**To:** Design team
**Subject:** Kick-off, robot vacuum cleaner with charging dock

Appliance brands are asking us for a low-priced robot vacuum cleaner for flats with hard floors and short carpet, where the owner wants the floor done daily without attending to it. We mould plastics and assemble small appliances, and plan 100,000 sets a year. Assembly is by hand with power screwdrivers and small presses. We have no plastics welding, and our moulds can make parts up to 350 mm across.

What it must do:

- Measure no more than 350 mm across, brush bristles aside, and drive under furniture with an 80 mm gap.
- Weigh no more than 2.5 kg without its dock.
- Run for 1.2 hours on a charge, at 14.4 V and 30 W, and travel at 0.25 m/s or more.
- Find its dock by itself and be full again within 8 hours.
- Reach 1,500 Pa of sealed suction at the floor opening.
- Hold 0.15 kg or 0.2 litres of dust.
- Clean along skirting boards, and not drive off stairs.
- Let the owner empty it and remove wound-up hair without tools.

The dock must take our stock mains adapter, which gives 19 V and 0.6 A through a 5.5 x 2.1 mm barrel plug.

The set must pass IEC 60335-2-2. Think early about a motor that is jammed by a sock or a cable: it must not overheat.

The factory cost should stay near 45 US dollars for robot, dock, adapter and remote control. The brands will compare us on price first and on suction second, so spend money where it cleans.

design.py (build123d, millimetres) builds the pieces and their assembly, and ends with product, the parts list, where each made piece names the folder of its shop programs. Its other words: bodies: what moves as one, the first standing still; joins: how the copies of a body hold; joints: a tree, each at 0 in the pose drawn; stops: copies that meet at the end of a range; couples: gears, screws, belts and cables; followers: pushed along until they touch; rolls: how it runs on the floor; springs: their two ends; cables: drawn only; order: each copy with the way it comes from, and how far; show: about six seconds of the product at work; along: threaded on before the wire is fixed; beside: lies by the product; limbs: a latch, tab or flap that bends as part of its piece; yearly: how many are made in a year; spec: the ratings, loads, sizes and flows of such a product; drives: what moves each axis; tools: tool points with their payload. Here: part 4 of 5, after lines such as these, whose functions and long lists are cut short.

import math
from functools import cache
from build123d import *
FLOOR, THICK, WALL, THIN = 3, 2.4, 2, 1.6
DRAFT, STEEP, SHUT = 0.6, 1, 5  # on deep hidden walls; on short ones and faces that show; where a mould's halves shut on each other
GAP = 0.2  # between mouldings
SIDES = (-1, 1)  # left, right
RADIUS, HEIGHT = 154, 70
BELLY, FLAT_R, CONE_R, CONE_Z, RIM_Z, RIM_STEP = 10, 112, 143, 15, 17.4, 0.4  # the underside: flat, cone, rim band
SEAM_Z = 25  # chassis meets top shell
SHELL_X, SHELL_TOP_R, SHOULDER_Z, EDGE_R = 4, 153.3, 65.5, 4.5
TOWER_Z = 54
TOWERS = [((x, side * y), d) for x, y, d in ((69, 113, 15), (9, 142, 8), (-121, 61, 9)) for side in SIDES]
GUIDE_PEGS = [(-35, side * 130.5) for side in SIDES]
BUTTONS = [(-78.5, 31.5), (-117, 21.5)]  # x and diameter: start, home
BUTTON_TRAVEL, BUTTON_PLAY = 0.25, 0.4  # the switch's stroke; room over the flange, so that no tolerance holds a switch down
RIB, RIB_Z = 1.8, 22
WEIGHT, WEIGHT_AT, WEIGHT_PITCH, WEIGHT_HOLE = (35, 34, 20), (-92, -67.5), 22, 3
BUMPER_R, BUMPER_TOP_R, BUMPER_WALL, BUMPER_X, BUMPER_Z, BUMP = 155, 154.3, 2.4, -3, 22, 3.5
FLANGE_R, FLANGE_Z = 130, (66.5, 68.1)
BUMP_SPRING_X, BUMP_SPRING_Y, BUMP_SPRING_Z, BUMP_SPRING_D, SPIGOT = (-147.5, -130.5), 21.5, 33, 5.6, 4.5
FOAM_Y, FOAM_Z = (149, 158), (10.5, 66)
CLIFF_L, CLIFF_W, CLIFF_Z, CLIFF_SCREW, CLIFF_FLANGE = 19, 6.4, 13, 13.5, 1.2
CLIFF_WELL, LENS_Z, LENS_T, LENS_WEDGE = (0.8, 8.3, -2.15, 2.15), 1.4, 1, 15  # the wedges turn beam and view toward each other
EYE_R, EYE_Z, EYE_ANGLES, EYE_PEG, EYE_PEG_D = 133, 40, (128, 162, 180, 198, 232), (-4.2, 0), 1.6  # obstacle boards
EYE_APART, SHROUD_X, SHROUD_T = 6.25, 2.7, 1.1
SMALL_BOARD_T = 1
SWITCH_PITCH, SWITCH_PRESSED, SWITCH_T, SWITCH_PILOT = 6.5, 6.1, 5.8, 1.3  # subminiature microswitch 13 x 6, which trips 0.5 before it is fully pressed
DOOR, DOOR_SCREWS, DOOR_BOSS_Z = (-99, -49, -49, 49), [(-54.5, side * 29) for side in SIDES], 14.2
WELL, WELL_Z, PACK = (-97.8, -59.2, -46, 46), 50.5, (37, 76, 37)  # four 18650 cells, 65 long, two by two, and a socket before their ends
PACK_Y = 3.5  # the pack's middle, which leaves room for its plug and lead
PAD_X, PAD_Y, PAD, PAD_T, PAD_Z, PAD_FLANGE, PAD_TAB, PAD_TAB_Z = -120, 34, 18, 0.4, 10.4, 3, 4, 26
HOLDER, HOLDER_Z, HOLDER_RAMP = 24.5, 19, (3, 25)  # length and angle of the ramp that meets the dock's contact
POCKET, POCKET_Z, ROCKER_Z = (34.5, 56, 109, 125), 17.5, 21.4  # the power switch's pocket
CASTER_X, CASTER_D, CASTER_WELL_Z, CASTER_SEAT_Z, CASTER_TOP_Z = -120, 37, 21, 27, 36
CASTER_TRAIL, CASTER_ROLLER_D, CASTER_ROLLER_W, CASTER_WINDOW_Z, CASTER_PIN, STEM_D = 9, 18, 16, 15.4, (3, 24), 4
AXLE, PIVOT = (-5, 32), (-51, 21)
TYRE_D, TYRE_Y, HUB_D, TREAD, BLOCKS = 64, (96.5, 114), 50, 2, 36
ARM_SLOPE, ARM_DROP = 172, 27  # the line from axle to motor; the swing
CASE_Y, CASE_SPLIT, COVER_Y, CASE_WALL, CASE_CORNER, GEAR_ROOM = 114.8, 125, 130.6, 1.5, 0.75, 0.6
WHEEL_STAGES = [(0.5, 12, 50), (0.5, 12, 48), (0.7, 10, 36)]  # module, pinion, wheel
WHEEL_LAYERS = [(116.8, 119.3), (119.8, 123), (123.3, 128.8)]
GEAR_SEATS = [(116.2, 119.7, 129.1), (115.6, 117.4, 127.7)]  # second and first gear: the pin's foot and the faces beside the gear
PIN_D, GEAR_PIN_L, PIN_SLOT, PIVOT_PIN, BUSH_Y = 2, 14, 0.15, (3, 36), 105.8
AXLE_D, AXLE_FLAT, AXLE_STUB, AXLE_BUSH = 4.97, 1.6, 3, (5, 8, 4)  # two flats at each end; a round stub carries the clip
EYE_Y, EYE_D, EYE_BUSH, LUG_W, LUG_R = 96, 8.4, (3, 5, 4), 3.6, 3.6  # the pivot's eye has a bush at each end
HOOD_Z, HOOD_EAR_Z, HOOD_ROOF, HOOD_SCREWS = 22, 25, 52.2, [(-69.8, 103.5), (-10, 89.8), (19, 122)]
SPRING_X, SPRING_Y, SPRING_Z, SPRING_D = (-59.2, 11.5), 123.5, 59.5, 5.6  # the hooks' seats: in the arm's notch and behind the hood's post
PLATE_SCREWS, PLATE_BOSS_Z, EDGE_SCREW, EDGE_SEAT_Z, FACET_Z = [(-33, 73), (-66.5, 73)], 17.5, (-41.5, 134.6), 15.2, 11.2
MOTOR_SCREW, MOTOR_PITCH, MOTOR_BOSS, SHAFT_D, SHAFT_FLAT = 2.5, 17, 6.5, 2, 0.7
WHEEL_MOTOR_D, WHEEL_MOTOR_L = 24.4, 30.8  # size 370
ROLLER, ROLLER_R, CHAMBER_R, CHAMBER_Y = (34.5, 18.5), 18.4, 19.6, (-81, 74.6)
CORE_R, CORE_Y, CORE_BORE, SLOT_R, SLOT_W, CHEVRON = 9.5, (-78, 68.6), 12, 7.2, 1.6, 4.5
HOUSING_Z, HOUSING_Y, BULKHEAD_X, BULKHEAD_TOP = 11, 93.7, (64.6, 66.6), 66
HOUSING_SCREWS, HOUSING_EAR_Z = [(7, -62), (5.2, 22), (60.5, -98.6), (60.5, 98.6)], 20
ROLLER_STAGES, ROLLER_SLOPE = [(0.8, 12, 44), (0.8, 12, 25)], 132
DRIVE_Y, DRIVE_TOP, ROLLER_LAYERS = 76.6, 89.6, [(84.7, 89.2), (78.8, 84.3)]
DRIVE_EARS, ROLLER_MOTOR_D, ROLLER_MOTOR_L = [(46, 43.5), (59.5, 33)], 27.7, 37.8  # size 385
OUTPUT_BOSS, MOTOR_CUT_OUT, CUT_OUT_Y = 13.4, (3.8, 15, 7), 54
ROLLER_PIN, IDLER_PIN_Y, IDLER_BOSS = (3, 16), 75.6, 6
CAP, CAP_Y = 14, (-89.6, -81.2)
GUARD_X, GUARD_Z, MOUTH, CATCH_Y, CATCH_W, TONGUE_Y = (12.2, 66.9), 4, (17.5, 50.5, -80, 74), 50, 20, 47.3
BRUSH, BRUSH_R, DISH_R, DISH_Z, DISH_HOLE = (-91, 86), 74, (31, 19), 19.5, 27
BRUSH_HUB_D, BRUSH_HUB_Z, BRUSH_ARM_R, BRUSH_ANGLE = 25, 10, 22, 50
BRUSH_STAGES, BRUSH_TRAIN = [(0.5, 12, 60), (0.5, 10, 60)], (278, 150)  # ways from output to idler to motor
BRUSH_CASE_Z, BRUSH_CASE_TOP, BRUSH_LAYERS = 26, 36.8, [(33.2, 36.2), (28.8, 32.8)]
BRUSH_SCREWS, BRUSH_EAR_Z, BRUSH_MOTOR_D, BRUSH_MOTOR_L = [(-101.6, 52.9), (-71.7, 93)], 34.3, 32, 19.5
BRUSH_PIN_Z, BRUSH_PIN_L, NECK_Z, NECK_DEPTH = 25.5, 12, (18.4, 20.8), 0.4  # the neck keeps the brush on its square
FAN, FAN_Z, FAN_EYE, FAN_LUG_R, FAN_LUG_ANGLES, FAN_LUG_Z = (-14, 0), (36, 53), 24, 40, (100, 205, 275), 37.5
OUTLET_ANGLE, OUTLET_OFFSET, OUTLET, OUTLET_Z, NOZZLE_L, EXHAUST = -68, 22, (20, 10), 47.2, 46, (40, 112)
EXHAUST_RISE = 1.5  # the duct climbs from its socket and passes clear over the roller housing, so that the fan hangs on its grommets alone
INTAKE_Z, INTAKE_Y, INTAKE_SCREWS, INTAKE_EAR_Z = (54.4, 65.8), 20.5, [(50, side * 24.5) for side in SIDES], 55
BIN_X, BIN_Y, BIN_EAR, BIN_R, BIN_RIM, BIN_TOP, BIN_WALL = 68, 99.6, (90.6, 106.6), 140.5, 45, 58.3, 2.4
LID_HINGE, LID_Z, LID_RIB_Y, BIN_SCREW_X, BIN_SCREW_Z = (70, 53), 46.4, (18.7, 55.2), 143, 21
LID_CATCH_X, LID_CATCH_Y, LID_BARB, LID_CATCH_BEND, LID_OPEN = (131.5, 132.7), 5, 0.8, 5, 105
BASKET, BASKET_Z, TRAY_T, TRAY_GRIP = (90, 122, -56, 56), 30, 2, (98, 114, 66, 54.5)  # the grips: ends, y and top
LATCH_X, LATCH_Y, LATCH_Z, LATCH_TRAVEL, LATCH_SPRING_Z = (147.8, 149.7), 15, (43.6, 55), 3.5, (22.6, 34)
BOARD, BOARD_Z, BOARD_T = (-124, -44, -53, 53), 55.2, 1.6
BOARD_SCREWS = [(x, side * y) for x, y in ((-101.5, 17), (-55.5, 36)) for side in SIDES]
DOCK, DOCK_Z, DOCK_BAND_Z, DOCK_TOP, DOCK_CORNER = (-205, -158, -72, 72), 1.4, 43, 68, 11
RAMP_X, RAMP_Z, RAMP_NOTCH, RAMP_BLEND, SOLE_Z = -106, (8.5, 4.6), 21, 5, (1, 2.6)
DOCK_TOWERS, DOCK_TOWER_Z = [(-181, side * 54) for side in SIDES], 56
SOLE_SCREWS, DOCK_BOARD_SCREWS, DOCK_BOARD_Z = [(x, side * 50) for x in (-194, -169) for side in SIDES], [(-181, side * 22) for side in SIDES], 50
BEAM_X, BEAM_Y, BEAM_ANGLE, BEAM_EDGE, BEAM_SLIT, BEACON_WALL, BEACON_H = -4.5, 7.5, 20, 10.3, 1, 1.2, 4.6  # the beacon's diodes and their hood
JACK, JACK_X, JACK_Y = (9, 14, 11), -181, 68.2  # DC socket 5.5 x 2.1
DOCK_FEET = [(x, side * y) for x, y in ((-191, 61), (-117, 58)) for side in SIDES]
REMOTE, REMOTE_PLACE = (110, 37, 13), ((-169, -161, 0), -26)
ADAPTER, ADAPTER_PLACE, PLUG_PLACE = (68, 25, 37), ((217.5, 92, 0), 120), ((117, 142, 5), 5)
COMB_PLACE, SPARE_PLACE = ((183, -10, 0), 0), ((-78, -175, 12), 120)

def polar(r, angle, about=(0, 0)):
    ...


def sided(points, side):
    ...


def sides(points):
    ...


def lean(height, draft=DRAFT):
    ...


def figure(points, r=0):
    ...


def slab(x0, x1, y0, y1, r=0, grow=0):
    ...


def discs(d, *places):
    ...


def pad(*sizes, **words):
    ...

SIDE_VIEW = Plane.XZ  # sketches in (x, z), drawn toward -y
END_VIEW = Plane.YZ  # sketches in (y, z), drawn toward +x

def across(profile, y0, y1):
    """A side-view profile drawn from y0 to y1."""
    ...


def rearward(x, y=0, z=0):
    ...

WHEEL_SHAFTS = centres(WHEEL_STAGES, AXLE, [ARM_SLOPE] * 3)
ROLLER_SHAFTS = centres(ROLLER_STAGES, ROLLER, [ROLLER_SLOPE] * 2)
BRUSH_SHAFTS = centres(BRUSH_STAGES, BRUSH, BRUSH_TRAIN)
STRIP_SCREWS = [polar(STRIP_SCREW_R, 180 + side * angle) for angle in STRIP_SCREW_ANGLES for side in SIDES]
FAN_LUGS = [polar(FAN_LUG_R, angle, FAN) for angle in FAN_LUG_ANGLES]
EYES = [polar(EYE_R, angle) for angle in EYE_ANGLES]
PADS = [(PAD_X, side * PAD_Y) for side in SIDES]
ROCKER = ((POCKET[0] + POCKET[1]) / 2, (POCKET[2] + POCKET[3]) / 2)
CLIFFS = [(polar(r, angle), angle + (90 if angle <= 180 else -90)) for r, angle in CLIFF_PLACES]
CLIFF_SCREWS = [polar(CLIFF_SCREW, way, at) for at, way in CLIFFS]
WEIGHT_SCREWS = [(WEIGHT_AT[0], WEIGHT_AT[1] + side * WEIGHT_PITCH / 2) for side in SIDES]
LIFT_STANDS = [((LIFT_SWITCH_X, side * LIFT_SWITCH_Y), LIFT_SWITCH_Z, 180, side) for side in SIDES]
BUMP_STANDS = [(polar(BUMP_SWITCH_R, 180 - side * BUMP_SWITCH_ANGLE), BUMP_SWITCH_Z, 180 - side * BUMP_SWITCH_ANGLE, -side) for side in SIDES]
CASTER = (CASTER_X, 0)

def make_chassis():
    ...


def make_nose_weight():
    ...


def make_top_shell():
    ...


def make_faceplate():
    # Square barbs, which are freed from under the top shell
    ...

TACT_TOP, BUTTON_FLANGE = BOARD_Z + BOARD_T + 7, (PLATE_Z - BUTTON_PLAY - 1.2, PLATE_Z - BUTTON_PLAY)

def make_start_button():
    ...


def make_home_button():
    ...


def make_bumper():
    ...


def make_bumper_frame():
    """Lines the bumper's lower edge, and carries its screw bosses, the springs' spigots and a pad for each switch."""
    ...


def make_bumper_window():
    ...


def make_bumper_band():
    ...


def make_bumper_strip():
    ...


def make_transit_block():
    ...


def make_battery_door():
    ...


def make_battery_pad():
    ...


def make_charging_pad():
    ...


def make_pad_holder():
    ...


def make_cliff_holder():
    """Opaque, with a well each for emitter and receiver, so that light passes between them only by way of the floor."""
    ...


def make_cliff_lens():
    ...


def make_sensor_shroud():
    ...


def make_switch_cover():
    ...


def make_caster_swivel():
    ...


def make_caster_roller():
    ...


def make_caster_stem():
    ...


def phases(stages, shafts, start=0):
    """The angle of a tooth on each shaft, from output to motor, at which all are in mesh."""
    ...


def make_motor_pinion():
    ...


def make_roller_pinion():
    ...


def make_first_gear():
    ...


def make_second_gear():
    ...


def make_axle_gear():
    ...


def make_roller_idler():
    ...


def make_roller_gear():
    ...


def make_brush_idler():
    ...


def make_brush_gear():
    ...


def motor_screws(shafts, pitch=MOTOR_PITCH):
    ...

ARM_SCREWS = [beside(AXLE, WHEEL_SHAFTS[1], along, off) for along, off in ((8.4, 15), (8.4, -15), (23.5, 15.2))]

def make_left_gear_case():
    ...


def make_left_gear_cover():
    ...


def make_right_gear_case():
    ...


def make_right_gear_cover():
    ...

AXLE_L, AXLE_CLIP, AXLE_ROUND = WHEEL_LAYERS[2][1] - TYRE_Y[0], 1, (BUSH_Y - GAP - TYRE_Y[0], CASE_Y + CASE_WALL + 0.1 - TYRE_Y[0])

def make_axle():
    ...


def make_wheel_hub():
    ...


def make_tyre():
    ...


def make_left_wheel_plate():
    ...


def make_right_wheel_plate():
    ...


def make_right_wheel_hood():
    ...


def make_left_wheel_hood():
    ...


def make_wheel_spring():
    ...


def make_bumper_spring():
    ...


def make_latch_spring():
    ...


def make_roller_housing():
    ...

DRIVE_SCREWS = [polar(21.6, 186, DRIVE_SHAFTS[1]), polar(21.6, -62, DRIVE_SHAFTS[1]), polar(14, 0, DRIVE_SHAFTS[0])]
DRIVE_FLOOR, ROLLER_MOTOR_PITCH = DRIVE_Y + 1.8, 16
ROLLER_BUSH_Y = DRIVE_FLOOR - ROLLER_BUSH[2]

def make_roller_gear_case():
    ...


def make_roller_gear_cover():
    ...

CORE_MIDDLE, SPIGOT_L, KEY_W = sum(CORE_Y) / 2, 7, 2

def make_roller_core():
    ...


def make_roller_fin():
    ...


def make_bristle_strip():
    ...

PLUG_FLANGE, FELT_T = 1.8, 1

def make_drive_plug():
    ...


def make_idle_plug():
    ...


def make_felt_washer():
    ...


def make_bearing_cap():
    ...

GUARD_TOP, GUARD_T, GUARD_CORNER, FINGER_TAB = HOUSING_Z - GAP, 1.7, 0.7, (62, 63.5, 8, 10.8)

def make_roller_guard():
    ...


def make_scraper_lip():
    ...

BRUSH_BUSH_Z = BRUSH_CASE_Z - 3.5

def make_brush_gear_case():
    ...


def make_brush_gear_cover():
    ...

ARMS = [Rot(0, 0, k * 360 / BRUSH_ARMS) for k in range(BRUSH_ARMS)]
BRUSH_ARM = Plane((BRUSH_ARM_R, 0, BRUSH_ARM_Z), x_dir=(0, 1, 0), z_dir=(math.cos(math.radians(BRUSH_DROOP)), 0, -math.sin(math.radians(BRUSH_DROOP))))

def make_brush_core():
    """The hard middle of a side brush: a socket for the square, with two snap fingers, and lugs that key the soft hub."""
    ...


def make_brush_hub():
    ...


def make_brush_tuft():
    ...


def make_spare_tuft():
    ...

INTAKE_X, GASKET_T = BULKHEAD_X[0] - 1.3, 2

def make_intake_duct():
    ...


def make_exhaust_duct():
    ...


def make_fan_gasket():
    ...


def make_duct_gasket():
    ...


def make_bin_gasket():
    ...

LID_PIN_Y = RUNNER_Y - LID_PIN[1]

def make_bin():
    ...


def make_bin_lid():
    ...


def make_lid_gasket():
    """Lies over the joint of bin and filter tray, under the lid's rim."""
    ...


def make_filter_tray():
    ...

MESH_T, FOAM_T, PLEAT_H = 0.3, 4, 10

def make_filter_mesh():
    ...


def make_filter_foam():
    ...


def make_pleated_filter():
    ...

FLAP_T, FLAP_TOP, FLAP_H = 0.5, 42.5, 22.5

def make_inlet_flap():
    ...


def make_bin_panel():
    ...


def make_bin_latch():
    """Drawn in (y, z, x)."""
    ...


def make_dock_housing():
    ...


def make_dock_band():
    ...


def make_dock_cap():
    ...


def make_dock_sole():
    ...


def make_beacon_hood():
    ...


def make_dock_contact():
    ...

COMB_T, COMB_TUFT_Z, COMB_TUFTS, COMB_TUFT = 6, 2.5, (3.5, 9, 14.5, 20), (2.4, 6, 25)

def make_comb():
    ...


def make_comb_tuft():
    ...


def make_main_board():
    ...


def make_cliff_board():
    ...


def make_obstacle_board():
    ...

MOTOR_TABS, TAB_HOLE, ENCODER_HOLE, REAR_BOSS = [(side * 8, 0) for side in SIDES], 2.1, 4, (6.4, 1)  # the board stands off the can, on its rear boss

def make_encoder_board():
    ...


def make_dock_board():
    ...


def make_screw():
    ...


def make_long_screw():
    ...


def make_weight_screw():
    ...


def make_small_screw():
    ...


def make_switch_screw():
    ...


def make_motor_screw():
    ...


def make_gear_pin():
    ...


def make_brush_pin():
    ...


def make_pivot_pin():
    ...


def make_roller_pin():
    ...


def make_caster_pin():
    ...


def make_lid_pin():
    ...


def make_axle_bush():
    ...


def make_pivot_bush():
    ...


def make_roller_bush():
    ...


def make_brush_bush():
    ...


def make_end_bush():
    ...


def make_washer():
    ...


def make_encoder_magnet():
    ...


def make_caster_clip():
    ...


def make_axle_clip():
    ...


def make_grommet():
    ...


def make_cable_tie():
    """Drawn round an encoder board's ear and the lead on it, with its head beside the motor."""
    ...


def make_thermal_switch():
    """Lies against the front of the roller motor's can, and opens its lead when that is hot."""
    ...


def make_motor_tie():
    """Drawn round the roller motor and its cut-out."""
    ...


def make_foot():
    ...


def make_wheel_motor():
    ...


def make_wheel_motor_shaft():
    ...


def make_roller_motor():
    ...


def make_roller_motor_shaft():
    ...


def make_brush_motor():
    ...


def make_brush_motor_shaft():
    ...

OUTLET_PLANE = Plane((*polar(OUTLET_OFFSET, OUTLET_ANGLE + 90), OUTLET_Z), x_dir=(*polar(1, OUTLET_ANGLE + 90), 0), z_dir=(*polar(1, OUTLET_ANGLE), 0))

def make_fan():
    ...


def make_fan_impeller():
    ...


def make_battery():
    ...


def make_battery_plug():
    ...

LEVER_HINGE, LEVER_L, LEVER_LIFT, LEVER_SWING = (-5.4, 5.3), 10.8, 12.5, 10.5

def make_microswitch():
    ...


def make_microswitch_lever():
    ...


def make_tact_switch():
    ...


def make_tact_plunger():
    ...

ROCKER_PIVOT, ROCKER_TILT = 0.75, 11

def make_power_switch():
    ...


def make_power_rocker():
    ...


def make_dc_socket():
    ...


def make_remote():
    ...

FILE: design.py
def make_adapter():
    length, width, height = ADAPTER
    middle = height / 2
    with BuildPart() as adapter:
        pad(slab(0, length, -width / 2, width / 2), 0, height, 0)
        fillet(adapter.edges(), 3.5)
        add(across(slab(-1, length + 1, -1, height + 1) - slab(0, length, 0, height, 3.1, -0.4), -0.2, 0.2), mode=Mode.SUBTRACT)  # seam of the case
        nose = figure([(4, middle - 13), (11, middle - 17.5), (18, middle - 13), (18, middle + 13), (11, middle + 17.5), (4, middle + 13)], 2)
        add(across(nose, 0, width / 2 + 18))  # Europlug, CEE 7/16
        add(across(discs(4, *[(11, middle + side * 9.5) for side in SIDES]), 0, width / 2 + 37))
        pad(discs(8, (0, middle)), length, length + 12, 6, END_VIEW)
    return adapter.part


def make_dc_plug():
    with BuildPart() as plug_body:
        pad(discs(10), -8, 14, 0, END_VIEW)
        pad(discs(5.5) - discs(2.1), -17.5, -8, 0, END_VIEW)  # DC plug 5.5 x 2.1
        pad(discs(8, (9, 0)), 0, -20, 4, SIDE_VIEW)
    return plug_body.part


# ---------------------------------------------------------------- Places


def down(at, z, angle=0):
    """For a piece that stands upright, or a screw that is driven downward."""
    return Location((*at, z), angle)


def up(at, z, angle=0):
    return down(at, z, angle) * Rot(180, 0, 0)


def outboard(side, at, y, angle=0, way=1):
    """On a crosswise axis through a point of the side view, with z away from the centre plane."""
    x, z = polar(1, angle)
    return Plane((at[0], side * y, at[1]), x_dir=(x, 0, z), z_dir=(0, side * way, 0)).location


def inboard(side, at, y, angle=0):
    return outboard(side, at, y, angle, -1)


def switch_place(at, z, facing, hand):
    """A microswitch whose lever faces that way, with its tip to the right or the left."""
    return Plane((*at, z + SWITCH_T * (hand < 0)), x_dir=(*polar(hand, facing - 90), 0), z_dir=(0, 0, hand)).location


def spot(place, x=0, y=0, z=0):
    return [round(v, 2) for v in (place * Pos(x, y, z)).position]


ORIGIN, CASE_FLOOR, BOARD_TOP, BRUSH_TOP = (0, 0), CASE_Y + CASE_WALL, BOARD_Z + BOARD_T, BRUSH_CASE_TOP + THIN
WHEEL_PHASES, ROLLER_PHASES = phases(WHEEL_STAGES, WHEEL_SHAFTS), phases(ROLLER_STAGES, ROLLER_SHAFTS)
BRUSH_PHASES = phases(BRUSH_STAGES, BRUSH_SHAFTS, BRUSH_ANGLE)
WHEEL_MOTOR, ROLLER_MOTOR, BRUSH_MOTOR = WHEEL_SHAFTS[-1], ROLLER_SHAFTS[-1], BRUSH_SHAFTS[-1]
ENCODER_Y, PIVOT_PIN_Y, PACK_X, LATCH_SPRING_X = CASE_Y - WHEEL_MOTOR_L - REAR_BOSS[1], 92.5, (WELL[0] + WELL[1]) / 2, sum(LATCH_X) / 2
ROLLER_AXIS, CASTER_AXLE = Pos(ROLLER[0], 0, ROLLER[1]), (CASTER_X + CASTER_TRAIL, CASTER_ROLLER_D / 2)
ROLLER_MOTOR_PLACE, BRUSH_MOTOR_PLACE = outboard(1, ROLLER_MOTOR, DRIVE_Y, ROLLER_SLOPE - 90), up(BRUSH_MOTOR, BRUSH_TOP, BRUSH_TRAIN[1] - 90)
ENCODER_PLACES = [inboard(side, WHEEL_MOTOR, ENCODER_Y, ARM_SLOPE - 90) for side in SIDES]
LIFT_SWITCHES, BUMP_SWITCHES = ([switch_place(*stand) for stand in stands] for stands in (LIFT_STANDS, BUMP_STANDS))
CUT_OUT_PLACE = outboard(1, ROLLER_MOTOR, CUT_OUT_Y)
CLIFF_TOP = SEAM_Z + CLIFF_FLANGE + SMALL_BOARD_T
CLIFF_BOARD_PLACES = [up(at, CLIFF_TOP, way) for at, way in CLIFFS]
EYE_PLACES = [down(at, EYE_Z, angle) for at, angle in zip(EYES, EYE_ANGLES)]
FLAP_PLACE = rearward(BIN_X + BIN_WALL + lean(BIN_RIM - FLAP_TOP), 0, FLAP_TOP) * Rot(-DRAFT, 0, 0)
BRUSH_PLACE, ROCKER_PLACE, JACK_PLACE = down(BRUSH, BRUSH_HUB_Z, BRUSH_ANGLE), up(ROCKER, ROCKER_Z), Pos(JACK_X, JACK_Y, SOLE_Z[1])

if __name__ == "__main__":
    screw, small_screw, motor_screw, axle_clip, pinion_12 = make_screw(), make_small_screw(), make_motor_screw(), make_axle_clip(), make_motor_pinion()
    pivot_bush, felt, brush_hub, microswitch, lever = make_pivot_bush(), make_felt_washer(), make_brush_hub(), make_microswitch(), make_microswitch_lever()
    axle_bush, gear_pin, pivot_pin, lid_pin, washer, grommet, foot = make_axle_bush(), make_gear_pin(), make_pivot_pin(), make_lid_pin(), make_washer(), make_grommet(), make_foot()
    first_gear, second_gear, axle_gear, axle, hub, tyre = make_first_gear(), make_second_gear(), make_axle_gear(), make_axle(), make_wheel_hub(), make_tyre()
    wheel_motor, wheel_motor_shaft, encoder_board, magnet = make_wheel_motor(), make_wheel_motor_shaft(), make_encoder_board(), make_encoder_magnet()
    wheel_spring, bumper_spring, fin, bristles = make_wheel_spring(), make_bumper_spring(), make_roller_fin(), make_bristle_strip()
    charging_pad, pad_holder, lens, cliff_board, obstacle_board = make_charging_pad(), make_pad_holder(), make_cliff_lens(), make_cliff_board(), make_obstacle_board()
    tact_switch, plunger, transit_block, contact = make_tact_switch(), make_tact_plunger(), make_transit_block(), make_dock_contact()
    brush_tuft, spare_tuft, comb_tuft = make_brush_tuft(), make_spare_tuft(), make_comb_tuft()
    cliff_holder, shroud, brush_core, weight_screw = make_cliff_holder(), make_sensor_shroud(), make_brush_core(), make_weight_screw()
    long_screw, switch_screw, roller_pin, cable_tie = make_long_screw(), make_switch_screw(), make_roller_pin(), make_cable_tie()
    assembly = Compound(children=[
        Location() * make_chassis(),  # Chassis-1
        down(WEIGHT_AT, RIB_Z) * make_nose_weight(),  # Nose weight-1
        *[down(at, RIB_Z + WEIGHT[2]) * weight_screw for at in WEIGHT_SCREWS],  # Weight screw
        Location() * make_top_shell(),  # Top shell-1
        *[up(at, TOWER_Z - WALL) * screw for at, d in TOWERS],  # Shell screw
        Location() * make_faceplate(),  # Faceplate-1
        Pos(BUTTONS[0][0], 0, 0) * make_start_button(),  # Start button-1
        Pos(BUTTONS[1][0], 0, 0) * make_home_button(),  # Home button-1
        Location() * make_bumper(),  # Bumper-1
        Location() * make_bumper_frame(),  # Bumper frame-1
        Location() * make_bumper_window(),  # Bumper window-1
        Location() * make_bumper_band(),  # Bumper band-1
        Location() * make_bumper_strip(),  # Bumper strip-1
        *[up(at, BUMPER_Z - THIN) * small_screw for at in STRIP_SCREWS],  # Strip screw
        *[rearward(BUMP_SPRING_X[0], side * BUMP_SPRING_Y, BUMP_SPRING_Z) * bumper_spring for side in SIDES],  # Bumper spring
        *[place * microswitch for place in LIFT_SWITCHES + BUMP_SWITCHES],  # Microswitch
        *[place * lever for place in LIFT_SWITCHES + BUMP_SWITCHES],  # Microswitch lever
        *[down(polar(SWITCH_PITCH / 2, facing + 90, at), z + SWITCH_T) * switch_screw for at, z, facing, hand in LIFT_STANDS + BUMP_STANDS],  # Switch screw
        *[place * transit_block for place in (Rot(0, 0, 180) * rearward(-SHELL_X), rearward(BUMPER_X))],  # Transit block
        Pos(PACK_X, PACK_Y, BELLY + WALL) * make_battery(),  # Battery-1
        Pos(PACK_X, PACK_Y, BELLY + WALL) * make_battery_plug(),  # Battery plug-1
        up((PACK_X, 0), WELL_Z) * make_battery_pad(),  # Battery pad-1
        Location() * make_battery_door(),  # Battery door-1
        *[up(at, DOOR_BOSS_Z - THIN) * screw for at in DOOR_SCREWS],  # Door screw
        *[down(at, PAD_Z) * charging_pad for at in PADS],  # Charging pad
        *[down(at, PAD_Z) * pad_holder for at in PADS],  # Pad holder
        *[down(at, HOLDER_Z + WALL) * small_screw for at in PADS],  # Pad screw
        *[down(at, CLIFF_Z, way) * cliff_holder for at, way in CLIFFS],  # Cliff holder
        *[down(at, CLIFF_Z + LENS_Z, way + turn) * lens for at, way in CLIFFS for turn in (0, 180)],  # Cliff lens
        *[place * cliff_board for place in CLIFF_BOARD_PLACES],  # Cliff board
        *[down(at, CLIFF_TOP) * small_screw for at in CLIFF_SCREWS],  # Cliff screw
        *[place * obstacle_board for place in EYE_PLACES],  # Obstacle board
        *[place * Pos(0, 0, SMALL_BOARD_T) * shroud for place in EYE_PLACES],  # Sensor shroud
        *[down(at, EYE_Z + SMALL_BOARD_T + SHROUD_T) * small_screw for at in EYES],  # Sensor screw
        Pos(0, 0, BOARD_Z) * make_main_board(),  # Main board-1
        *[down(at, BOARD_TOP) * screw for at in BOARD_SCREWS],  # Board screw
        *[Pos(x, 0, BOARD_TOP) * tact_switch for x, d in BUTTONS],  # Tact switch
        *[Pos(x, 0, BOARD_TOP) * plunger for x, d in BUTTONS],  # Tact plunger
        ROCKER_PLACE * make_power_switch(),  # Power switch-1
        ROCKER_PLACE * make_power_rocker(),  # Power rocker-1
        up(ROCKER, POCKET_Z) * make_switch_cover(),  # Switch cover-1
        Pos(CASTER_X, 0, 0) * make_caster_swivel(),  # Caster swivel-1
        outboard(1, CASTER_AXLE, 0) * make_caster_roller(),  # Caster roller-1
        outboard(1, CASTER_AXLE, -CASTER_PIN[1] / 2) * make_caster_pin(),  # Caster pin-1
        Pos(CASTER_X, 0, CASTER_SEAT_Z - 8) * make_caster_stem(),  # Caster stem-1
        down(CASTER, CASTER_TOP_Z + GAP, 90) * make_caster_clip(),  # Caster clip-1
        outboard(-1, ORIGIN, 0) * make_left_gear_case(),  # Left gear case-1
        outboard(1, ORIGIN, 0) * make_right_gear_case(),  # Right gear case-1
        outboard(-1, ORIGIN, 0) * make_left_gear_cover(),  # Left gear cover-1
        outboard(1, ORIGIN, 0) * make_right_gear_cover(),  # Right gear cover-1
        *[outboard(side, at, CASE_SPLIT + THIN) * small_screw for side in SIDES for at in ARM_SCREWS],  # Arm screw
        *[outboard(side, AXLE, y) * axle_bush for side in SIDES for y in (BUSH_Y, CASE_FLOOR - AXLE_BUSH[2])],  # Axle bush
        *[outboard(side, PIVOT, y) * pivot_bush for side in SIDES for y in (EYE_Y, CASE_SPLIT - EYE_BUSH[2])],  # Pivot bush
        *[outboard(side, at, seat[0]) * gear_pin for side in SIDES for at, seat in zip(WHEEL_SHAFTS[1:3], GEAR_SEATS)],  # Gear pin
        *[outboard(side, WHEEL_MOTOR, CASE_Y, ARM_SLOPE - 90) * wheel_motor for side in SIDES],  # Wheel motor
        *[outboard(side, WHEEL_MOTOR, CASE_Y, WHEEL_PHASES[3]) * wheel_motor_shaft for side in SIDES],  # Wheel motor shaft
        *[outboard(side, at, CASE_FLOOR) * motor_screw for side in SIDES for at in motor_screws(WHEEL_SHAFTS)],  # Wheel motor screw
        *[place * encoder_board for place in ENCODER_PLACES],  # Encoder board
        *[place * cable_tie for place in ENCODER_PLACES],  # Cable tie
        *[place * Pos(0, 0, 2.8) * magnet for place in ENCODER_PLACES],  # Encoder magnet
        *[outboard(side, WHEEL_MOTOR, WHEEL_LAYERS[0][0] - 0.2, WHEEL_PHASES[3]) * pinion_12 for side in SIDES],  # Motor pinion
        *[outboard(side, WHEEL_SHAFTS[2], CASE_Y, WHEEL_PHASES[2]) * first_gear for side in SIDES],  # First gear
        *[outboard(side, WHEEL_SHAFTS[1], CASE_Y, WHEEL_PHASES[1]) * second_gear for side in SIDES],  # Second gear
        *[outboard(side, AXLE, CASE_Y) * axle_gear for side in SIDES],  # Axle gear
        *[outboard(side, AXLE, TYRE_Y[0]) * axle for side in SIDES],  # Axle
        *[outboard(side, AXLE, TYRE_Y[0]) * hub for side in SIDES],  # Wheel hub
        *[outboard(side, AXLE, TYRE_Y[0]) * tyre for side in SIDES],  # Tyre
        *[outboard(side, AXLE, TYRE_Y[0] + AXLE_CLIP + 0.03) * axle_clip for side in SIDES],  # Axle clip
        *[outboard(side, PIVOT, PIVOT_PIN_Y) * pivot_pin for side in SIDES],  # Pivot pin
        Location() * make_left_wheel_plate(),  # Left wheel plate-1
        Location() * make_right_wheel_plate(),  # Right wheel plate-1
        *[up(at, PLATE_BOSS_Z - THIN) * screw for at in sides(PLATE_SCREWS)],  # Plate screw
        *[up(at, EDGE_SEAT_Z) * small_screw for at in sides([EDGE_SCREW])],  # Edge screw
        Location() * make_left_wheel_hood(),  # Left wheel hood-1
        Location() * make_right_wheel_hood(),  # Right wheel hood-1
        *[down(at, HOOD_EAR_Z) * screw for at in sides(HOOD_SCREWS)],  # Hood screw
        *[rearward(SPRING_X[0], side * SPRING_Y, SPRING_Z) * wheel_spring for side in SIDES],  # Wheel spring
        Location() * make_roller_housing(),  # Roller housing-1
        *[down(at, HOUSING_EAR_Z + WALL) * screw for at in HOUSING_SCREWS],  # Housing screw
        outboard(1, ORIGIN, 0) * make_roller_gear_case(),  # Roller gear case-1
        *[outboard(1, at, DRIVE_FLOOR) * screw for at in DRIVE_EARS],  # Roller case screw
        outboard(1, ORIGIN, 0) * make_roller_gear_cover(),  # Roller gear cover-1
        *[outboard(1, at, DRIVE_TOP + THIN) * small_screw for at in sided(DRIVE_SCREWS, -1)],  # Roller cover screw
        outboard(1, ROLLER, ROLLER_BUSH_Y) * make_roller_bush(),  # Roller bush-1
        outboard(1, ROLLER_SHAFTS[1], IDLER_PIN_Y) * roller_pin,  # Idler pin-1
        ROLLER_MOTOR_PLACE * make_roller_motor(),  # Roller motor-1
        CUT_OUT_PLACE * make_thermal_switch(),  # Thermal switch-1
        CUT_OUT_PLACE * make_motor_tie(),  # Motor tie-1
        outboard(1, ROLLER_MOTOR, DRIVE_Y, ROLLER_PHASES[2]) * make_roller_motor_shaft(),  # Roller motor shaft-1
        *[outboard(1, at, DRIVE_FLOOR) * motor_screw for at in motor_screws(ROLLER_SHAFTS, ROLLER_MOTOR_PITCH)],  # Roller motor screw
        outboard(1, ROLLER_MOTOR, ROLLER_LAYERS[0][1] - 6, ROLLER_PHASES[2]) * make_roller_pinion(),  # Roller pinion-1
        outboard(1, ROLLER_SHAFTS[1], DRIVE_Y, ROLLER_PHASES[1]) * make_roller_idler(),  # Roller idler-1
        outboard(1, ROLLER, DRIVE_Y) * make_roller_gear(),  # Roller gear-1
        ROLLER_AXIS * make_roller_core(),  # Roller core-1
        *[ROLLER_AXIS * Rot(0, angle, 0) * fin for angle in (90, 270)],  # Roller fin
        *[ROLLER_AXIS * Rot(0, angle, 0) * bristles for angle in (0, 180)],  # Bristle strip
        outboard(1, ROLLER, CORE_Y[1], 90) * make_drive_plug(),  # Drive plug-1
        outboard(-1, ROLLER, -CORE_Y[0], 90) * make_idle_plug(),  # Idle plug-1
        *[outboard(side, ROLLER, abs(y) + PLUG_FLANGE) * felt for side, y in zip(SIDES, CORE_Y)],  # Felt washer
        outboard(-1, ROLLER, 1.2 - SPIGOT_L - CORE_Y[0]) * roller_pin,  # Roller pin-1
        outboard(-1, ROLLER, -CAP_Y[1]) * make_bearing_cap(),  # Bearing cap-1
        outboard(-1, ROLLER, -CAP_Y[1]) * make_end_bush(),  # End bush-1
        Location() * make_roller_guard(),  # Roller guard-1
        outboard(-1, (MOUTH[1], GUARD_Z + GUARD_T), 1 - MOUTH[3]) * make_scraper_lip(),  # Scraper lip-1
        Location() * make_brush_gear_case(),  # Brush gear case-1
        Location() * make_brush_gear_cover(),  # Brush gear cover-1
        *[down(at, BRUSH_TOP) * long_screw for at in BRUSH_SCREWS],  # Brush drive screw
        down(BRUSH, BRUSH_BUSH_Z) * make_brush_bush(),  # Brush bush-1
        down(BRUSH_SHAFTS[1], BRUSH_PIN_Z) * make_brush_pin(),  # Brush pin-1
        BRUSH_MOTOR_PLACE * make_brush_motor(),  # Brush motor-1
        up(BRUSH_MOTOR, BRUSH_TOP, BRUSH_PHASES[2]) * make_brush_motor_shaft(),  # Brush motor shaft-1
        *[up(at, BRUSH_CASE_TOP) * motor_screw for at in motor_screws(BRUSH_SHAFTS)],  # Brush motor screw
        down(BRUSH_MOTOR, BRUSH_LAYERS[0][0], BRUSH_PHASES[2]) * pinion_12,  # Motor pinion-3
        down(BRUSH_SHAFTS[1], BRUSH_CASE_Z, BRUSH_PHASES[1]) * make_brush_idler(),  # Brush idler-1
        down(BRUSH, BRUSH_CASE_Z, BRUSH_ANGLE) * make_brush_gear(),  # Brush gear-1
        *[place * brush_core for place in (BRUSH_PLACE, Location(*SPARE_PLACE))],  # Brush core
        *[place * brush_hub for place in (BRUSH_PLACE, Location(*SPARE_PLACE))],  # Brush hub
        *[BRUSH_PLACE * arm * brush_tuft for arm in ARMS],  # Brush tuft
        *[Location(*SPARE_PLACE) * arm * spare_tuft for arm in ARMS],  # Spare tuft
        down(FAN, 0) * make_fan(),  # Fan-1
        down(FAN, 0) * make_fan_impeller(),  # Fan impeller-1
        *[down(at, FAN_LUG_Z) * grommet for at in FAN_LUGS],  # Grommet
        *[down(at, FAN_LUG_Z + 1.2) * washer for at in FAN_LUGS],  # Washer
        *[down(at, FAN_LUG_Z + 1.7) * small_screw for at in FAN_LUGS],  # Fan screw
        down(FAN, FAN_Z[1]) * make_fan_gasket(),  # Fan gasket-1
        down(FAN, 0) * OUTLET_PLANE.location * Pos(0, 0, EXHAUST[0]) * Rot(-EXHAUST_RISE, 0, 0) * make_exhaust_duct(),  # Exhaust duct-1
        Location() * make_intake_duct(),  # Intake duct-1
        *[down(at, INTAKE_EAR_Z + WALL) * screw for at in INTAKE_SCREWS],  # Duct screw
        rearward(INTAKE_X) * make_duct_gasket(),  # Duct gasket-1
        rearward(BULKHEAD_X[1]) * make_bin_gasket(),  # Bin gasket-1
        Location() * make_bin(),  # Bin-1
        Location() * make_bin_panel(),  # Bin panel-1
        up((BIN_SCREW_X, 0), BIN_SCREW_Z) * screw,  # Bin screw-1
        rearward(0) * make_bin_latch(),  # Bin latch-1
        Pos(LATCH_SPRING_X, 0, LATCH_SPRING_Z[0]) * make_latch_spring(),  # Latch spring-1
        Location() * make_bin_lid(),  # Bin lid-1
        *[outboard(side, LID_HINGE, LID_PIN_Y) * lid_pin for side in SIDES],  # Lid pin
        FLAP_PLACE * make_inlet_flap(),  # Inlet flap-1
        Location() * make_filter_tray(),  # Filter tray-1
        Pos(0, 0, BIN_RIM) * make_lid_gasket(),  # Lid gasket-1
        Pos(0, 0, BASKET_Z + TRAY_T) * make_filter_mesh(),  # Filter mesh-1
        Pos(0, 0, BASKET_Z + TRAY_T + MESH_T) * make_filter_foam(),  # Filter foam-1
        Pos(0, 0, BASKET_Z + TRAY_T + MESH_T + FOAM_T) * make_pleated_filter(),  # Pleated filter-1
        Location() * make_dock_housing(),  # Dock housing-1
        Location() * make_dock_band(),  # Dock band-1
        Location() * make_dock_cap(),  # Dock cap-1
        *[up(at, DOCK_TOWER_Z - THIN) * screw for at in DOCK_TOWERS],  # Cap screw
        Pos(JACK_X, 0, DOCK_BOARD_Z) * make_dock_board(),  # Dock board-1
        Pos(JACK_X, 0, DOCK_BOARD_Z + BOARD_T) * make_beacon_hood(),  # Beacon hood-1

        *[down(at, DOCK_BOARD_Z + BOARD_T + BEACON_WALL) * small_screw for at in DOCK_BOARD_SCREWS],  # Beacon screw
        Location() * make_dock_sole(),  # Dock sole-1
        *[up(at, SOLE_Z[1] + 1) * screw for at in SOLE_SCREWS],  # Sole screw
        *[Pos(0, side * PAD_Y, SOLE_Z[1]) * contact for side in SIDES],  # Dock contact
        JACK_PLACE * make_dc_socket(),  # DC socket-1
        *[down(at, SOLE_Z[0]) * foot for at in DOCK_FEET],  # Foot
        Location(*COMB_PLACE) * make_comb(),  # Comb-1
        *[Location(*COMB_PLACE) * outboard(-1, (x, COMB_TUFT_Z), 0) * comb_tuft for x in COMB_TUFTS],  # Comb tuft
        Location(*REMOTE_PLACE) * make_remote(),  # Remote control-1
        Location(*ADAPTER_PLACE) * make_adapter(),  # Adapter-1
        Location(*PLUG_PLACE) * make_dc_plug(),  # DC plug-1
    ])

# ---------------------------------------------------------------- The product

X, Y, Z = [1, 0, 0], [0, 1, 0], [0, 0, 1]
REAR, FRONT, RIGHT, LEFT, ABOVE, BELOW = X, [-1, 0, 0], Y, [0, -1, 0], Z, [0, 0, -1]
WHITE, BLACK, SLATE, GREY, RUBBER = "#f6f6f6 plastic", "#1b1c21 plastic", "#2e323b plastic", "#8f949d plastic", "black rubber"
NATURAL, SMOKED, BRISTLE, FOAM = "#ece8dc plastic", "#3b4250 plastic", "#6f747d plastic", "#2a2a2a foam"
NAMES = {-1: "left", 1: "right"}
RUN, BLOCK_WAY = 200, 60

MADE = [
    ("ABS", BLACK, ["Chassis", "Bumper frame", "Bumper strip", "Battery door", "Pad holder", "Left wheel plate", "Right wheel plate", "Left wheel hood", "Right wheel hood",
                    "Left gear cover", "Right gear cover", "Wheel hub", "Roller housing", "Roller gear case",
                    "Roller gear cover", "Roller core", "Idle plug", "Bearing cap", "Roller guard", "Brush gear case",
                    "Intake duct", "Exhaust duct", "Filter tray", "Bin lid", "Bin latch", "Cliff holder", "Sensor shroud", "Beacon hood", "Dock sole", "Comb"]),
    ("ABS", WHITE, ["Top shell", "Faceplate", "Bumper", "Dock housing", "Dock cap"]),
    ("ABS", GREY, ["Start button", "Home button"]),
    ("ABS", SLATE, ["Bin panel"]),
    ("PC", "#08080b plastic", ["Bumper window", "Dock band"]),
    ("PC", "clear", ["Cliff lens"]),
    ("PC", SMOKED, ["Bin"]),
    ("acetal (POM)", NATURAL, ["Motor pinion", "Second gear", "Roller gear", "Brush gear"]),
    ("acetal (POM)", BLACK, ["Caster swivel"]),
    ("PA6", NATURAL, ["First gear", "Axle gear", "Roller idler", "Brush idler"]),
    ("PA6", BLACK, ["Caster roller", "Brush gear cover", "Drive plug", "Brush core"]),
    ("PA6-GF30", BLACK, ["Left gear case", "Right gear case"]),
    ("TPE", RUBBER, ["Tyre", "Brush hub"]),
    ("rubber NBR", RUBBER, ["Roller fin"]),
    ("rubber EPDM", "#c9ccd6 rubber", ["Bumper band"]),
    ("rubber EPDM", RUBBER, ["Inlet flap", "Switch cover", "Scraper lip"]),
    ("foam", FOAM, ["Battery pad", "Fan gasket", "Duct gasket", "Bin gasket", "Lid gasket", "Filter foam"]),
    ("foam", "#fbfbfb foam", ["Transit block"]),
    ("felt", "#d8d4c8 felt", ["Felt washer"]),
    ("fabric", "#d9dadc fabric", ["Filter mesh"]),
    ("sintered bronze", "bronze", ["Roller pinion"]),
    ("cold-heading steel C10C", "steel", ["Axle", "Caster stem"]),
    ("mild steel S235", "zinc steel", ["Nose weight"]),
    ("brass C260", "nickel", ["Charging pad"]),
    ("phosphor bronze", "nickel", ["Dock contact"]),
    ("spring steel", "steel", ["Wheel spring", "Bumper spring", "Latch spring"]),
    ("FR4", "#1c6b3c plastic", ["Main board", "Cliff board", "Obstacle board", "Encoder board", "Dock board"]),
]
STANDARD = {
    "TAPPING 2.6x9.5": ["Shell screw", "Door screw", "Board screw", "Plate screw", "Hood screw", "Housing screw", "Roller case screw",
                      "Duct screw", "Bin screw", "Cap screw", "Sole screw"],
    "TAPPING 2.6x12": ["Brush drive screw"], "TAPPING 2.6x28": ["Weight screw"], "TAPPING 1.7x12": ["Switch screw"],
    "TAPPING 2.2x8": ["Strip screw", "Pad screw", "Cliff screw", "Sensor screw", "Arm screw", "Edge screw", "Roller cover screw", "Fan screw", "Beacon screw"],
    "ISO7045 M2.5x4": ["Wheel motor screw", "Roller motor screw", "Brush motor screw"],  # bought with a locking patch on the thread
    "DIN6799 2.3": ["Axle clip"], "DIN6799 3.2": ["Caster clip"], "ISO7089 M2.5": ["Washer"], "FOOT 8x1": ["Foot"],
    "ISO2338 2x14": ["Gear pin"], "ISO2338 2x12": ["Brush pin"], "ISO2338 3x16": ["Roller pin", "Idler pin"], "ISO2338 3x24": ["Caster pin"],
}
UNITS = [  # what is sold, and its parts with finish, material and grams
    ("brushed DC motor 370, 12 V, 5600 rpm, 0.3 A, with built-in PTC, knurled D shaft and rear shaft", [("Wheel motor", "zinc steel", "steel", 54), ("Wheel motor shaft", "steel", "steel", 1)]),
    ("small brushed DC motor 385, 12 V, 9500 rpm, 0.7 A, with knurled D shaft", [("Roller motor", "zinc steel", "steel", 73.4), ("Roller motor shaft", "steel", "steel", 1.6)]),
    ("brushed DC motor 500, 12 V, 5000 rpm, 0.15 A, with built-in PTC and knurled D shaft", [("Brush motor", "zinc steel", "steel", 45), ("Brush motor shaft", "steel", "steel", 0.6)]),
    ("brushless blower motor 14.4 V 15 W, 18000 rpm, 2000 Pa, with driver and speed signal", [("Fan", BLACK, "PBT-GF30", 85), ("Fan impeller", NATURAL, "PBT-GF30", 25)]),
    ("lever microswitch 12.8 x 5.8, 1 A, solder pins", [("Microswitch", BLACK, "PA6", 0.6), ("Microswitch lever", "steel", "stainless steel 304", 0.1)]),
    ("tactile switch 6 x 6 x 7, surface mount, 1.6 N", [("Tact switch", BLACK, "PA6", 0.25), ("Tact plunger", BLACK, "PA6", 0.05)]),
    ("rectangular rocker switch 15 x 10.5, cut-out 13.5 x 8.5, 1-pole, 3 A", [("Power switch", BLACK, "PA6", 1.5), ("Power rocker", BLACK, "PA6", 0.4)]),
    ("lithium-ion battery pack 14.4 V 2600 mAh, four 18650 cells, with protection board, thermistor and 3-pole socket", [("Battery", "#2a62b8 plastic", "PVC", 195)]),
    ("plug housing Micro-Fit 3.0, 3-pole, 7 A, on the battery's lead", [("Battery plug", BLACK, "PA6", 0.7)]),
    ("bimetal thermal switch 15 x 7 x 3.8, opens at 70 C, 5 A, with two leads", [("Thermal switch", NATURAL, "PBT-GF30", 1.5)]),
    ("cable tie 2.5 x 100", [("Cable tie", NATURAL, "PA6", 0.2)]),
    ("cable tie 2.5 x 140", [("Motor tie", NATURAL, "PA6", 0.3)]),
    ("hinge pin 3 x 36, knurled at one end", [("Pivot pin", "steel", "steel", 2)]),
    ("hinge pin 1.5 x 8, knurled at one end", [("Lid pin", "steel", "stainless steel 304", 0.1)]),
    ("sintered bronze bush 5 x 8 x 4", [("Axle bush", "bronze", "sintered bronze", 0.8)]),
    ("sintered bronze bush 3 x 5 x 4", [("Pivot bush", "bronze", "sintered bronze", 0.3)]),
    ("sintered bronze bush 8 x 11 x 6", [("Roller bush", "bronze", "sintered bronze", 1.8)]),
    ("sintered bronze bush 6 x 10 x 6", [("Brush bush", "bronze", "sintered bronze", 2)]),
    ("sintered bronze bush 3 x 6 x 4", [("End bush", "bronze", "sintered bronze", 0.6)]),
    ("encoder magnet disc 12 x 2 x 2, 8 poles, bonded ferrite", [("Encoder magnet", "#33302e plastic", "PA6", 0.8)]),
    ("rubber grommet for a 6 mm hole, 6 x 4, 1.5 mm panel", [("Grommet", RUBBER, "rubber", 0.2)]),
    ("nylon bristle bundle 4 x 2.2 x 60, filament 0.15", [("Brush tuft", BRISTLE, "PA6", 0.3)]),
    ("nylon bristle bundle 4 x 2.2 x 61, filament 0.15", [("Spare tuft", BRISTLE, "PA6", 0.3)]),
    ("nylon bristle bundle 2.4 x 31, filament 0.3", [("Comb tuft", BLACK, "PA6", 0.15)]),
    ("nylon strip brush 1.6 x 12, cut to 146", [("Bristle strip", BRISTLE, "PA6", 1.8)]),
    ("pleated filter element 112 x 32 x 10, class E11, with foam edge", [("Pleated filter", "#f2f2ee paper", "card", 10)]),
    ("DC barrel socket 5.5 x 2.1, 24 V 2.5 A, with solder lugs", [("DC socket", BLACK, "PBT-GF30", 1.5)]),
    ("DC plug 5.5 x 2.1, angled, on the adapter's cord", [("DC plug", BLACK, "PVC", 6)]),
    ("plug-in power adapter 100-240 V to 19 V 0.6 A, double insulated", [("Adapter", BLACK, "PC", 85)]),
    ("infrared remote control with two AAA cells", [("Remote control", BLACK, "ABS", 55)]),
]
pieces = {name: {"folder": name.lower().replace(" ", "_"), "material": material, "finish": finish} for material, finish, names in MADE for name in names}
pieces |= {name: {"bought": size} for size, names in STANDARD.items() for name in names}
pieces |= {name: {"bought": sold, "finish": finish, "material": material, "grams": grams} for sold, parts in UNITS for name, finish, material, grams in parts}
for name, pitch in (("Wheel motor", MOTOR_PITCH), ("Roller motor", ROLLER_MOTOR_PITCH), ("Brush motor", MOTOR_PITCH)):
    pieces[name]["threads"] = [{"male": False, "d": MOTOR_SCREW, "pitch": 0.45, "from": [side * pitch / 2, 0, 0], "to": [side * pitch / 2, 0, -3.5]} for side in SIDES]
for name in ("Dock contact", "Brush tuft", "Spare tuft"):
    pieces[name]["flexible"] = True


def copies(name, count, first=1):
    return [f"{name}-{k}" for k in range(first, first + count)]


def firsts(*names):
    return [f"{name}-1" for name in names]


def put(what, way=None, travel=40, **words):
    step = {"put": [what] if isinstance(what, str) else what, **words}
    return {**step, "from": way, "travel": travel} if way else step


def group(name, *steps):
    return {"group": name, "steps": list(steps)}


def hinge(name, on, at, axis, **words):
    return {"name": name, "type": "hinge", "on": on, "moves": name, "at": [round(v, 2) for v in at], "axis": axis, **words}


def slide(name, on, at, axis, travel, start=0, **words):
    return {**hinge(name, on, at, axis, **words), "type": "slide", "range": [start, travel]}


def mesh(follows, drive, stage, between):
    return {"follows": follows, "drive": drive, "ratio": -stage[2] / stage[1], "between": between}


def crosswise(at, y):
    return at[0], y, at[1]


bodies, joints, couples, stops, followers, springs, joins, benches = {"frame": ["Chassis-1"]}, [], [], [], [], [], [], []

# Wheel modules, bump switches and transit blocks, left and right
for n, side in enumerate(SIDES, 1):
    s, out, inward = NAMES[side], [0, side, 0], [0, -side, 0]
    case, cover, plate, hood = firsts(*[f"{s.title()} {name}" for name in ("gear case", "gear cover", "wheel plate", "wheel hood")])
    motor, shaft, magnet, encoder, tie, pinion_copy, first, second, last, axle_copy, hub_copy, tyre_copy, clip_copy, pivot, spring_copy = (f"{name}-{n}" for name in (
        "Wheel motor", "Wheel motor shaft", "Encoder magnet", "Encoder board", "Cable tie", "Motor pinion", "First gear", "Second gear", "Axle gear", "Axle", "Wheel hub",
        "Tyre", "Axle clip", "Pivot pin", "Wheel spring"))
    bushes, eye_bushes, pins, fixings = (copies(name, 2, 2 * n - 1) for name in ("Axle bush", "Pivot bush", "Gear pin", "Wheel motor screw"))
    arm_screws = copies("Arm screw", 3, 3 * n - 2)
    bodies |= {
        f"{s} arm": [case, cover, motor, encoder, tie, *bushes, *eye_bushes, *pins, *fixings, *arm_screws], f"{s} wheel": [axle_copy, last, hub_copy, tyre_copy, clip_copy],
        f"{s} second gear": [second], f"{s} first gear": [first], f"{s} rotor": [shaft, pinion_copy, magnet],
        f"{s} lift lever": [f"Microswitch lever-{n}"], f"{s} bump lever": [f"Microswitch lever-{n + 2}"], f"{s} transit block": [f"Transit block-{n}"],
    }
    joins += [[copy, case, "press"] for copy in bushes + eye_bushes + pins]
    joins += [[encoder, motor, "solder"], [tie, encoder, "tie"], [pinion_copy, shaft, "press"], [magnet, shaft, "glue"], [last, axle_copy, "press"],
              [hub_copy, axle_copy, "press"], [tyre_copy, hub_copy, "overmould"], [pivot, plate, "press"]]
    joints += [
        hinge(f"{s} arm", "frame", crosswise(PIVOT, side * CASE_Y), Y, range=[0, ARM_DROP], lifted=True),
        *[hinge(f"{s} {name}", f"{s} arm", crosswise(at, side * CASE_Y), LEFT) for name, at in zip(("wheel", "second gear", "first gear", "rotor"), WHEEL_SHAFTS)],
        hinge(f"{s} lift lever", "frame", spot(LIFT_SWITCHES[n - 1], *LEVER_HINGE, SWITCH_T / 2), [0, 0, -side], range=[0, LEVER_SWING]),
        hinge(f"{s} bump lever", "frame", spot(BUMP_SWITCHES[n - 1], *LEVER_HINGE, SWITCH_T / 2), [0, 0, side], range=[0, LEVER_SWING]),
        slide(f"{s} transit block", "frame", (0, side * RADIUS, HEIGHT / 2), [0, side, -FOAM_Z[0] / BLOCK_WAY], BLOCK_WAY, loose=True),
    ]
    couples += [
        mesh(f"{s} second gear", f"{s} wheel", WHEEL_STAGES[2], [second, last]), mesh(f"{s} first gear", f"{s} second gear", WHEEL_STAGES[1], [first, second]),
        mesh(f"{s} rotor", f"{s} first gear", WHEEL_STAGES[0], [pinion_copy, first]),
    ]
    stops += [{"joint": f"{s} arm", "at": at, "between": [case, hood]} for at in (0, ARM_DROP)]
    followers += [{"joint": f"{s} lift lever", "between": [f"Microswitch lever-{n}", motor], "toward": -1},
                  {"joint": f"{s} bump lever", "between": [f"Microswitch lever-{n + 2}", "Bumper frame-1"], "toward": -1}]
    springs += [
        {"copy": spring_copy, "from": [f"{s} arm", [SPRING_X[0], side * SPRING_Y, SPRING_Z]], "to": ["frame", [SPRING_X[1], side * SPRING_Y, SPRING_Z]]},
        {"copy": f"Bumper spring-{n}", "from": ["bumper", [BUMP_SPRING_X[0], side * BUMP_SPRING_Y, BUMP_SPRING_Z]], "to": ["frame", [BUMP_SPRING_X[1], side * BUMP_SPRING_Y, BUMP_SPRING_Z]]},
    ]
    benches += [
        group(f"{s} motor", put([motor, shaft]), put(encoder, inward), put(magnet, inward), put(tie, in_place="tied")),
        group(f"{s} axle", put(axle_copy), put(last, out)),
        group(f"{s} wheel", put(hub_copy), put(tyre_copy, inward)),
        group(f"{s} module", put(case), put([bushes[0], eye_bushes[0]], inward), put([bushes[1], eye_bushes[1], *pins], out), put(f"@{s} motor", inward), put(fixings, out), put(pinion_copy, out),
              put(first, out), put(second, out), put(f"@{s} axle", out, 50), put(cover, out), put(arm_screws, out), put(f"@{s} wheel", inward, 60), put(clip_copy, FRONT, 4),
              put(plate, BELOW), put(pivot, out, 50)),
        group(f"{s} pad", put(f"Charging pad-{n}"), put(f"Pad holder-{n}", ABOVE)),
    ]

TUFTS, SPARE_TUFTS, FINS, STRIPS, COMB_BRUSH = copies("Brush tuft", 3), copies("Spare tuft", 3), copies("Roller fin", 2), copies("Bristle strip", 2), copies("Comb tuft", 4)
AHEAD, BEHIND = ["Remote control-1", "Brush core-2", "Brush hub-2", *SPARE_TUFTS], [*firsts("Adapter", "DC plug", "Comb"), *COMB_BRUSH]
FILTERS = firsts("Filter tray", "Lid gasket", "Filter mesh", "Filter foam", "Pleated filter")
bodies |= {
    "roller": [*firsts("Roller core", "Drive plug", "Idle plug", "Roller pin", "Roller gear"), *FINS, *STRIPS, *copies("Felt washer", 2)],
    "roller idler": ["Roller idler-1"], "roller rotor": firsts("Roller motor shaft", "Roller pinion"),
    "side brush": [*firsts("Brush gear", "Brush core", "Brush hub"), *TUFTS], "brush idler": ["Brush idler-1"], "brush rotor": ["Brush motor shaft-1", "Motor pinion-3"],
    "fan": ["Fan impeller-1"], "caster": firsts("Caster swivel", "Caster stem", "Caster clip", "Caster pin"), "caster roller": ["Caster roller-1"],
    "bumper": [*firsts("Bumper", "Bumper frame", "Bumper window", "Bumper band", "Bumper strip"), *copies("Strip screw", 6), *copies("Bumper spring", 2)],
    "start button": ["Start button-1"], "home button": ["Home button-1"], "start plunger": ["Tact plunger-1"], "home plunger": ["Tact plunger-2"], "rocker": ["Power rocker-1"],
    "bin": [*firsts("Bin", "Bin panel", "Bin screw", "Inlet flap", "Latch spring"), *FILTERS], "bin lid": ["Bin lid-1", *copies("Lid pin", 2)], "bin latch": ["Bin latch-1"],
    "dock": [*firsts("Dock housing", "Dock band", "Dock cap", "Dock board", "Beacon hood", "Dock sole", "DC socket"), *copies("Cap screw", 2), *copies("Beacon screw", 2),
             *copies("Sole screw", 4), *copies("Dock contact", 2), *copies("Foot", 4), *AHEAD],
    "accessories": BEHIND,
}
joints += [
    *[hinge(name, "frame", crosswise(at, DRIVE_Y), LEFT) for name, at in zip(("roller", "roller idler", "roller rotor"), ROLLER_SHAFTS)],
    *[hinge(name, "frame", (*at, BRUSH_CASE_Z), Z) for name, at in zip(("side brush", "brush idler", "brush rotor"), BRUSH_SHAFTS)],
    hinge("fan", "frame", (*FAN, FAN_Z[0]), BELOW),
    hinge("caster", "frame", (CASTER_X, 0, CASTER_SEAT_Z), Z),
    hinge("caster roller", "caster", crosswise(CASTER_AXLE, 0), LEFT),
    slide("bumper", "frame", (GUIDE_PEGS[0][0], 0, FLANGE_Z[0]), REAR, BUMP),  # it also floats aside and turns in its windows; this is its straight stroke
    *[slide(f"{name} {part}", "frame", (x, 0, TACT_TOP), BELOW, BUTTON_TRAVEL, start)
      for name, (x, d) in zip(("start", "home"), BUTTONS) for part, start in (("button", -BUTTON_PLAY), ("plunger", 0))],
    hinge("rocker", "frame", spot(ROCKER_PLACE, z=ROCKER_PIVOT), Y, range=[0, 2 * ROCKER_TILT], holds_by=firsts("Power rocker", "Power switch")),
    slide("bin", "frame", (BIN_X, 0, BIN_RIM), REAR, 120, comes_out=True, after={"bin latch": LATCH_TRAVEL}),
    slide("bin latch", "bin", (LATCH_SPRING_X, 0, LATCH_Z[0]), BELOW, LATCH_TRAVEL),
    hinge("bin lid", "bin", crosswise(LID_HINGE, 0), LEFT, range=[0, LID_OPEN], after={"bin latch": LATCH_TRAVEL, "bin": 120, "lid catch": LID_CATCH_BEND}, holds_by="hand"),
    slide("dock", "frame", (DOCK[1], 0, DOCK_Z), FRONT, RUN, loose=True),
    slide("accessories", "frame", ADAPTER_PLACE[0], REAR, RUN + 130, loose=True),
]
couples += [
    mesh("roller idler", "roller", ROLLER_STAGES[1], firsts("Roller idler", "Roller gear")), mesh("roller rotor", "roller idler", ROLLER_STAGES[0], firsts("Roller pinion", "Roller idler")),
    mesh("brush idler", "side brush", BRUSH_STAGES[1], firsts("Brush idler", "Brush gear")), mesh("brush rotor", "brush idler", BRUSH_STAGES[0], ["Motor pinion-3", "Brush idler-1"]),
]
stops += [
    *[{"joint": "bumper", "at": at, "between": firsts("Bumper", "Faceplate")} for at in (0, BUMP)],
    *[{"joint": f"{name} button", "at": -BUTTON_PLAY, "between": firsts(f"{name.title()} button", "Faceplate")} for name in ("start", "home")],
    *[{"joint": "bin latch", "at": at, "between": firsts("Bin latch", "Bin panel")} for at in (0, LATCH_TRAVEL)],
    {"joint": "bin lid", "at": 0, "between": firsts("Bin lid", "Lid gasket")}, {"joint": "bin lid", "at": LID_OPEN, "between": firsts("Bin lid", "Bin")},
]
followers += [{"joint": f"{name} plunger", "between": [f"Tact plunger-{n}", f"{name.title()} button-1"], "toward": -1} for n, name in enumerate(("start", "home"), 1)]
springs += [{"copy": "Latch spring-1", "from": ["bin", [LATCH_SPRING_X, 0, LATCH_SPRING_Z[0]]], "to": ["bin latch", [LATCH_SPRING_X, 0, LATCH_SPRING_Z[1]]]}]
joins += [[*firsts(a, b), how] for a, b, how in (
    ("Faceplate", "Top shell", "snap"), ("Bumper frame", "Bumper", "glue"), ("Bumper window", "Bumper", "glue"), ("Bumper band", "Bumper", "glue"), ("Battery pad", "Chassis", "glue"),
    ("Power switch", "Chassis", "snap"), ("Switch cover", "Chassis", "glue"), ("Caster stem", "Caster swivel", "press"), ("Caster pin", "Caster swivel", "snap"),
    ("Roller bush", "Roller gear case", "press"), ("Motor tie", "Roller motor", "tie"), ("Motor tie", "Thermal switch", "tie"),
    ("Brush bush", "Brush gear case", "press"), ("Idler pin", "Roller gear case", "press"), ("Roller pinion", "Roller motor shaft", "press"),
    ("Drive plug", "Roller core", "glue"), ("Idle plug", "Roller core", "glue"), ("Roller pin", "Idle plug", "press"), ("End bush", "Bearing cap", "press"),
    ("Felt washer", "Idle plug", "glue"), ("Roller guard", "Roller housing", "snap"), ("Scraper lip", "Roller guard", "glue"),
    ("Brush pin", "Brush gear case", "press"), ("Brush core", "Brush gear", "snap"), ("Fan gasket", "Fan", "glue"), ("Exhaust duct", "Fan", "glue"),
    ("Duct gasket", "Intake duct", "glue"), ("Bin gasket", "Roller housing", "glue"), ("Inlet flap", "Bin", "glue"), ("Filter tray", "Bin", "rests"),
    ("Filter mesh", "Filter tray", "glue"), ("Filter foam", "Filter mesh", "rests"), ("Pleated filter", "Filter foam", "rests"), ("Lid gasket", "Filter tray", "glue"),
    ("Battery plug", "Battery", "press"),  # pushed in by hand and held by its friction lock
)]
joins += [["Felt washer-2", "Drive plug-1", "glue"], ["Motor pinion-3", "Brush motor shaft-1", "press"]]
joins += [[f"{over}-{n}", f"{insert}-{n}", "overmould"] for over, insert in (("Pad holder", "Charging pad"), ("Brush hub", "Brush core")) for n in (1, 2)]
joins += [[f"Cliff lens-{2 * n - k}", f"Cliff holder-{n}", "glue"] for n in (1, 2, 3) for k in (0, 1)]
joins += [[copy, on, how] for names, on, how in (
    (copies("Tact switch", 2), "Main board-1", "solder"), (FINS + STRIPS, "Roller core-1", "glue"), (TUFTS, "Brush hub-1", "overmould"), (SPARE_TUFTS, "Brush hub-2", "overmould"),
    (copies("Lid pin", 2), "Bin lid-1", "press"), (copies("Bumper spring", 2), "Bumper frame-1", "press"), (copies("Grommet", 3), "Fan-1", "snap"), (copies("Foot", 4), "Dock sole-1", "glue"),
    (COMB_BRUSH, "Comb-1", "press"),  # a tufting machine sets each with a wire staple
) for copy in names]


def tufting(n, tufts, angle):
    ways = [[round(v, 3) for v in (Rot(0, 0, angle) * arm * BRUSH_ARM.location).z_axis.direction] for arm in ARMS]
    return [put(f"Brush core-{n}"), put(f"Brush hub-{n}", BELOW), *[put(copy, way, 10) for copy, way in zip(tufts, ways)]]


benches += [
    group("caster", put("Caster swivel-1"), put("Caster stem-1", ABOVE), group("caster axle", put("Caster roller-1"), put("Caster pin-1", RIGHT)), put("@caster axle", BELOW)),
    group("roller", put("Roller core-1"), *[put(copy, way, 15) for copy, way in zip(FINS + STRIPS, (REAR, FRONT, ABOVE, BELOW))], put("Drive plug-1", RIGHT),
          put("Idle plug-1", LEFT), put("Roller pin-1", LEFT), put("Felt washer-1", LEFT), put("Felt washer-2", RIGHT),
          group("end bearing", put("Bearing cap-1"), put("End bush-1", RIGHT)), put("@end bearing", LEFT)),
    group("roller motor", put(firsts("Roller motor", "Roller motor shaft")), put("Thermal switch-1", FRONT), put("Motor tie-1", in_place="tied")),
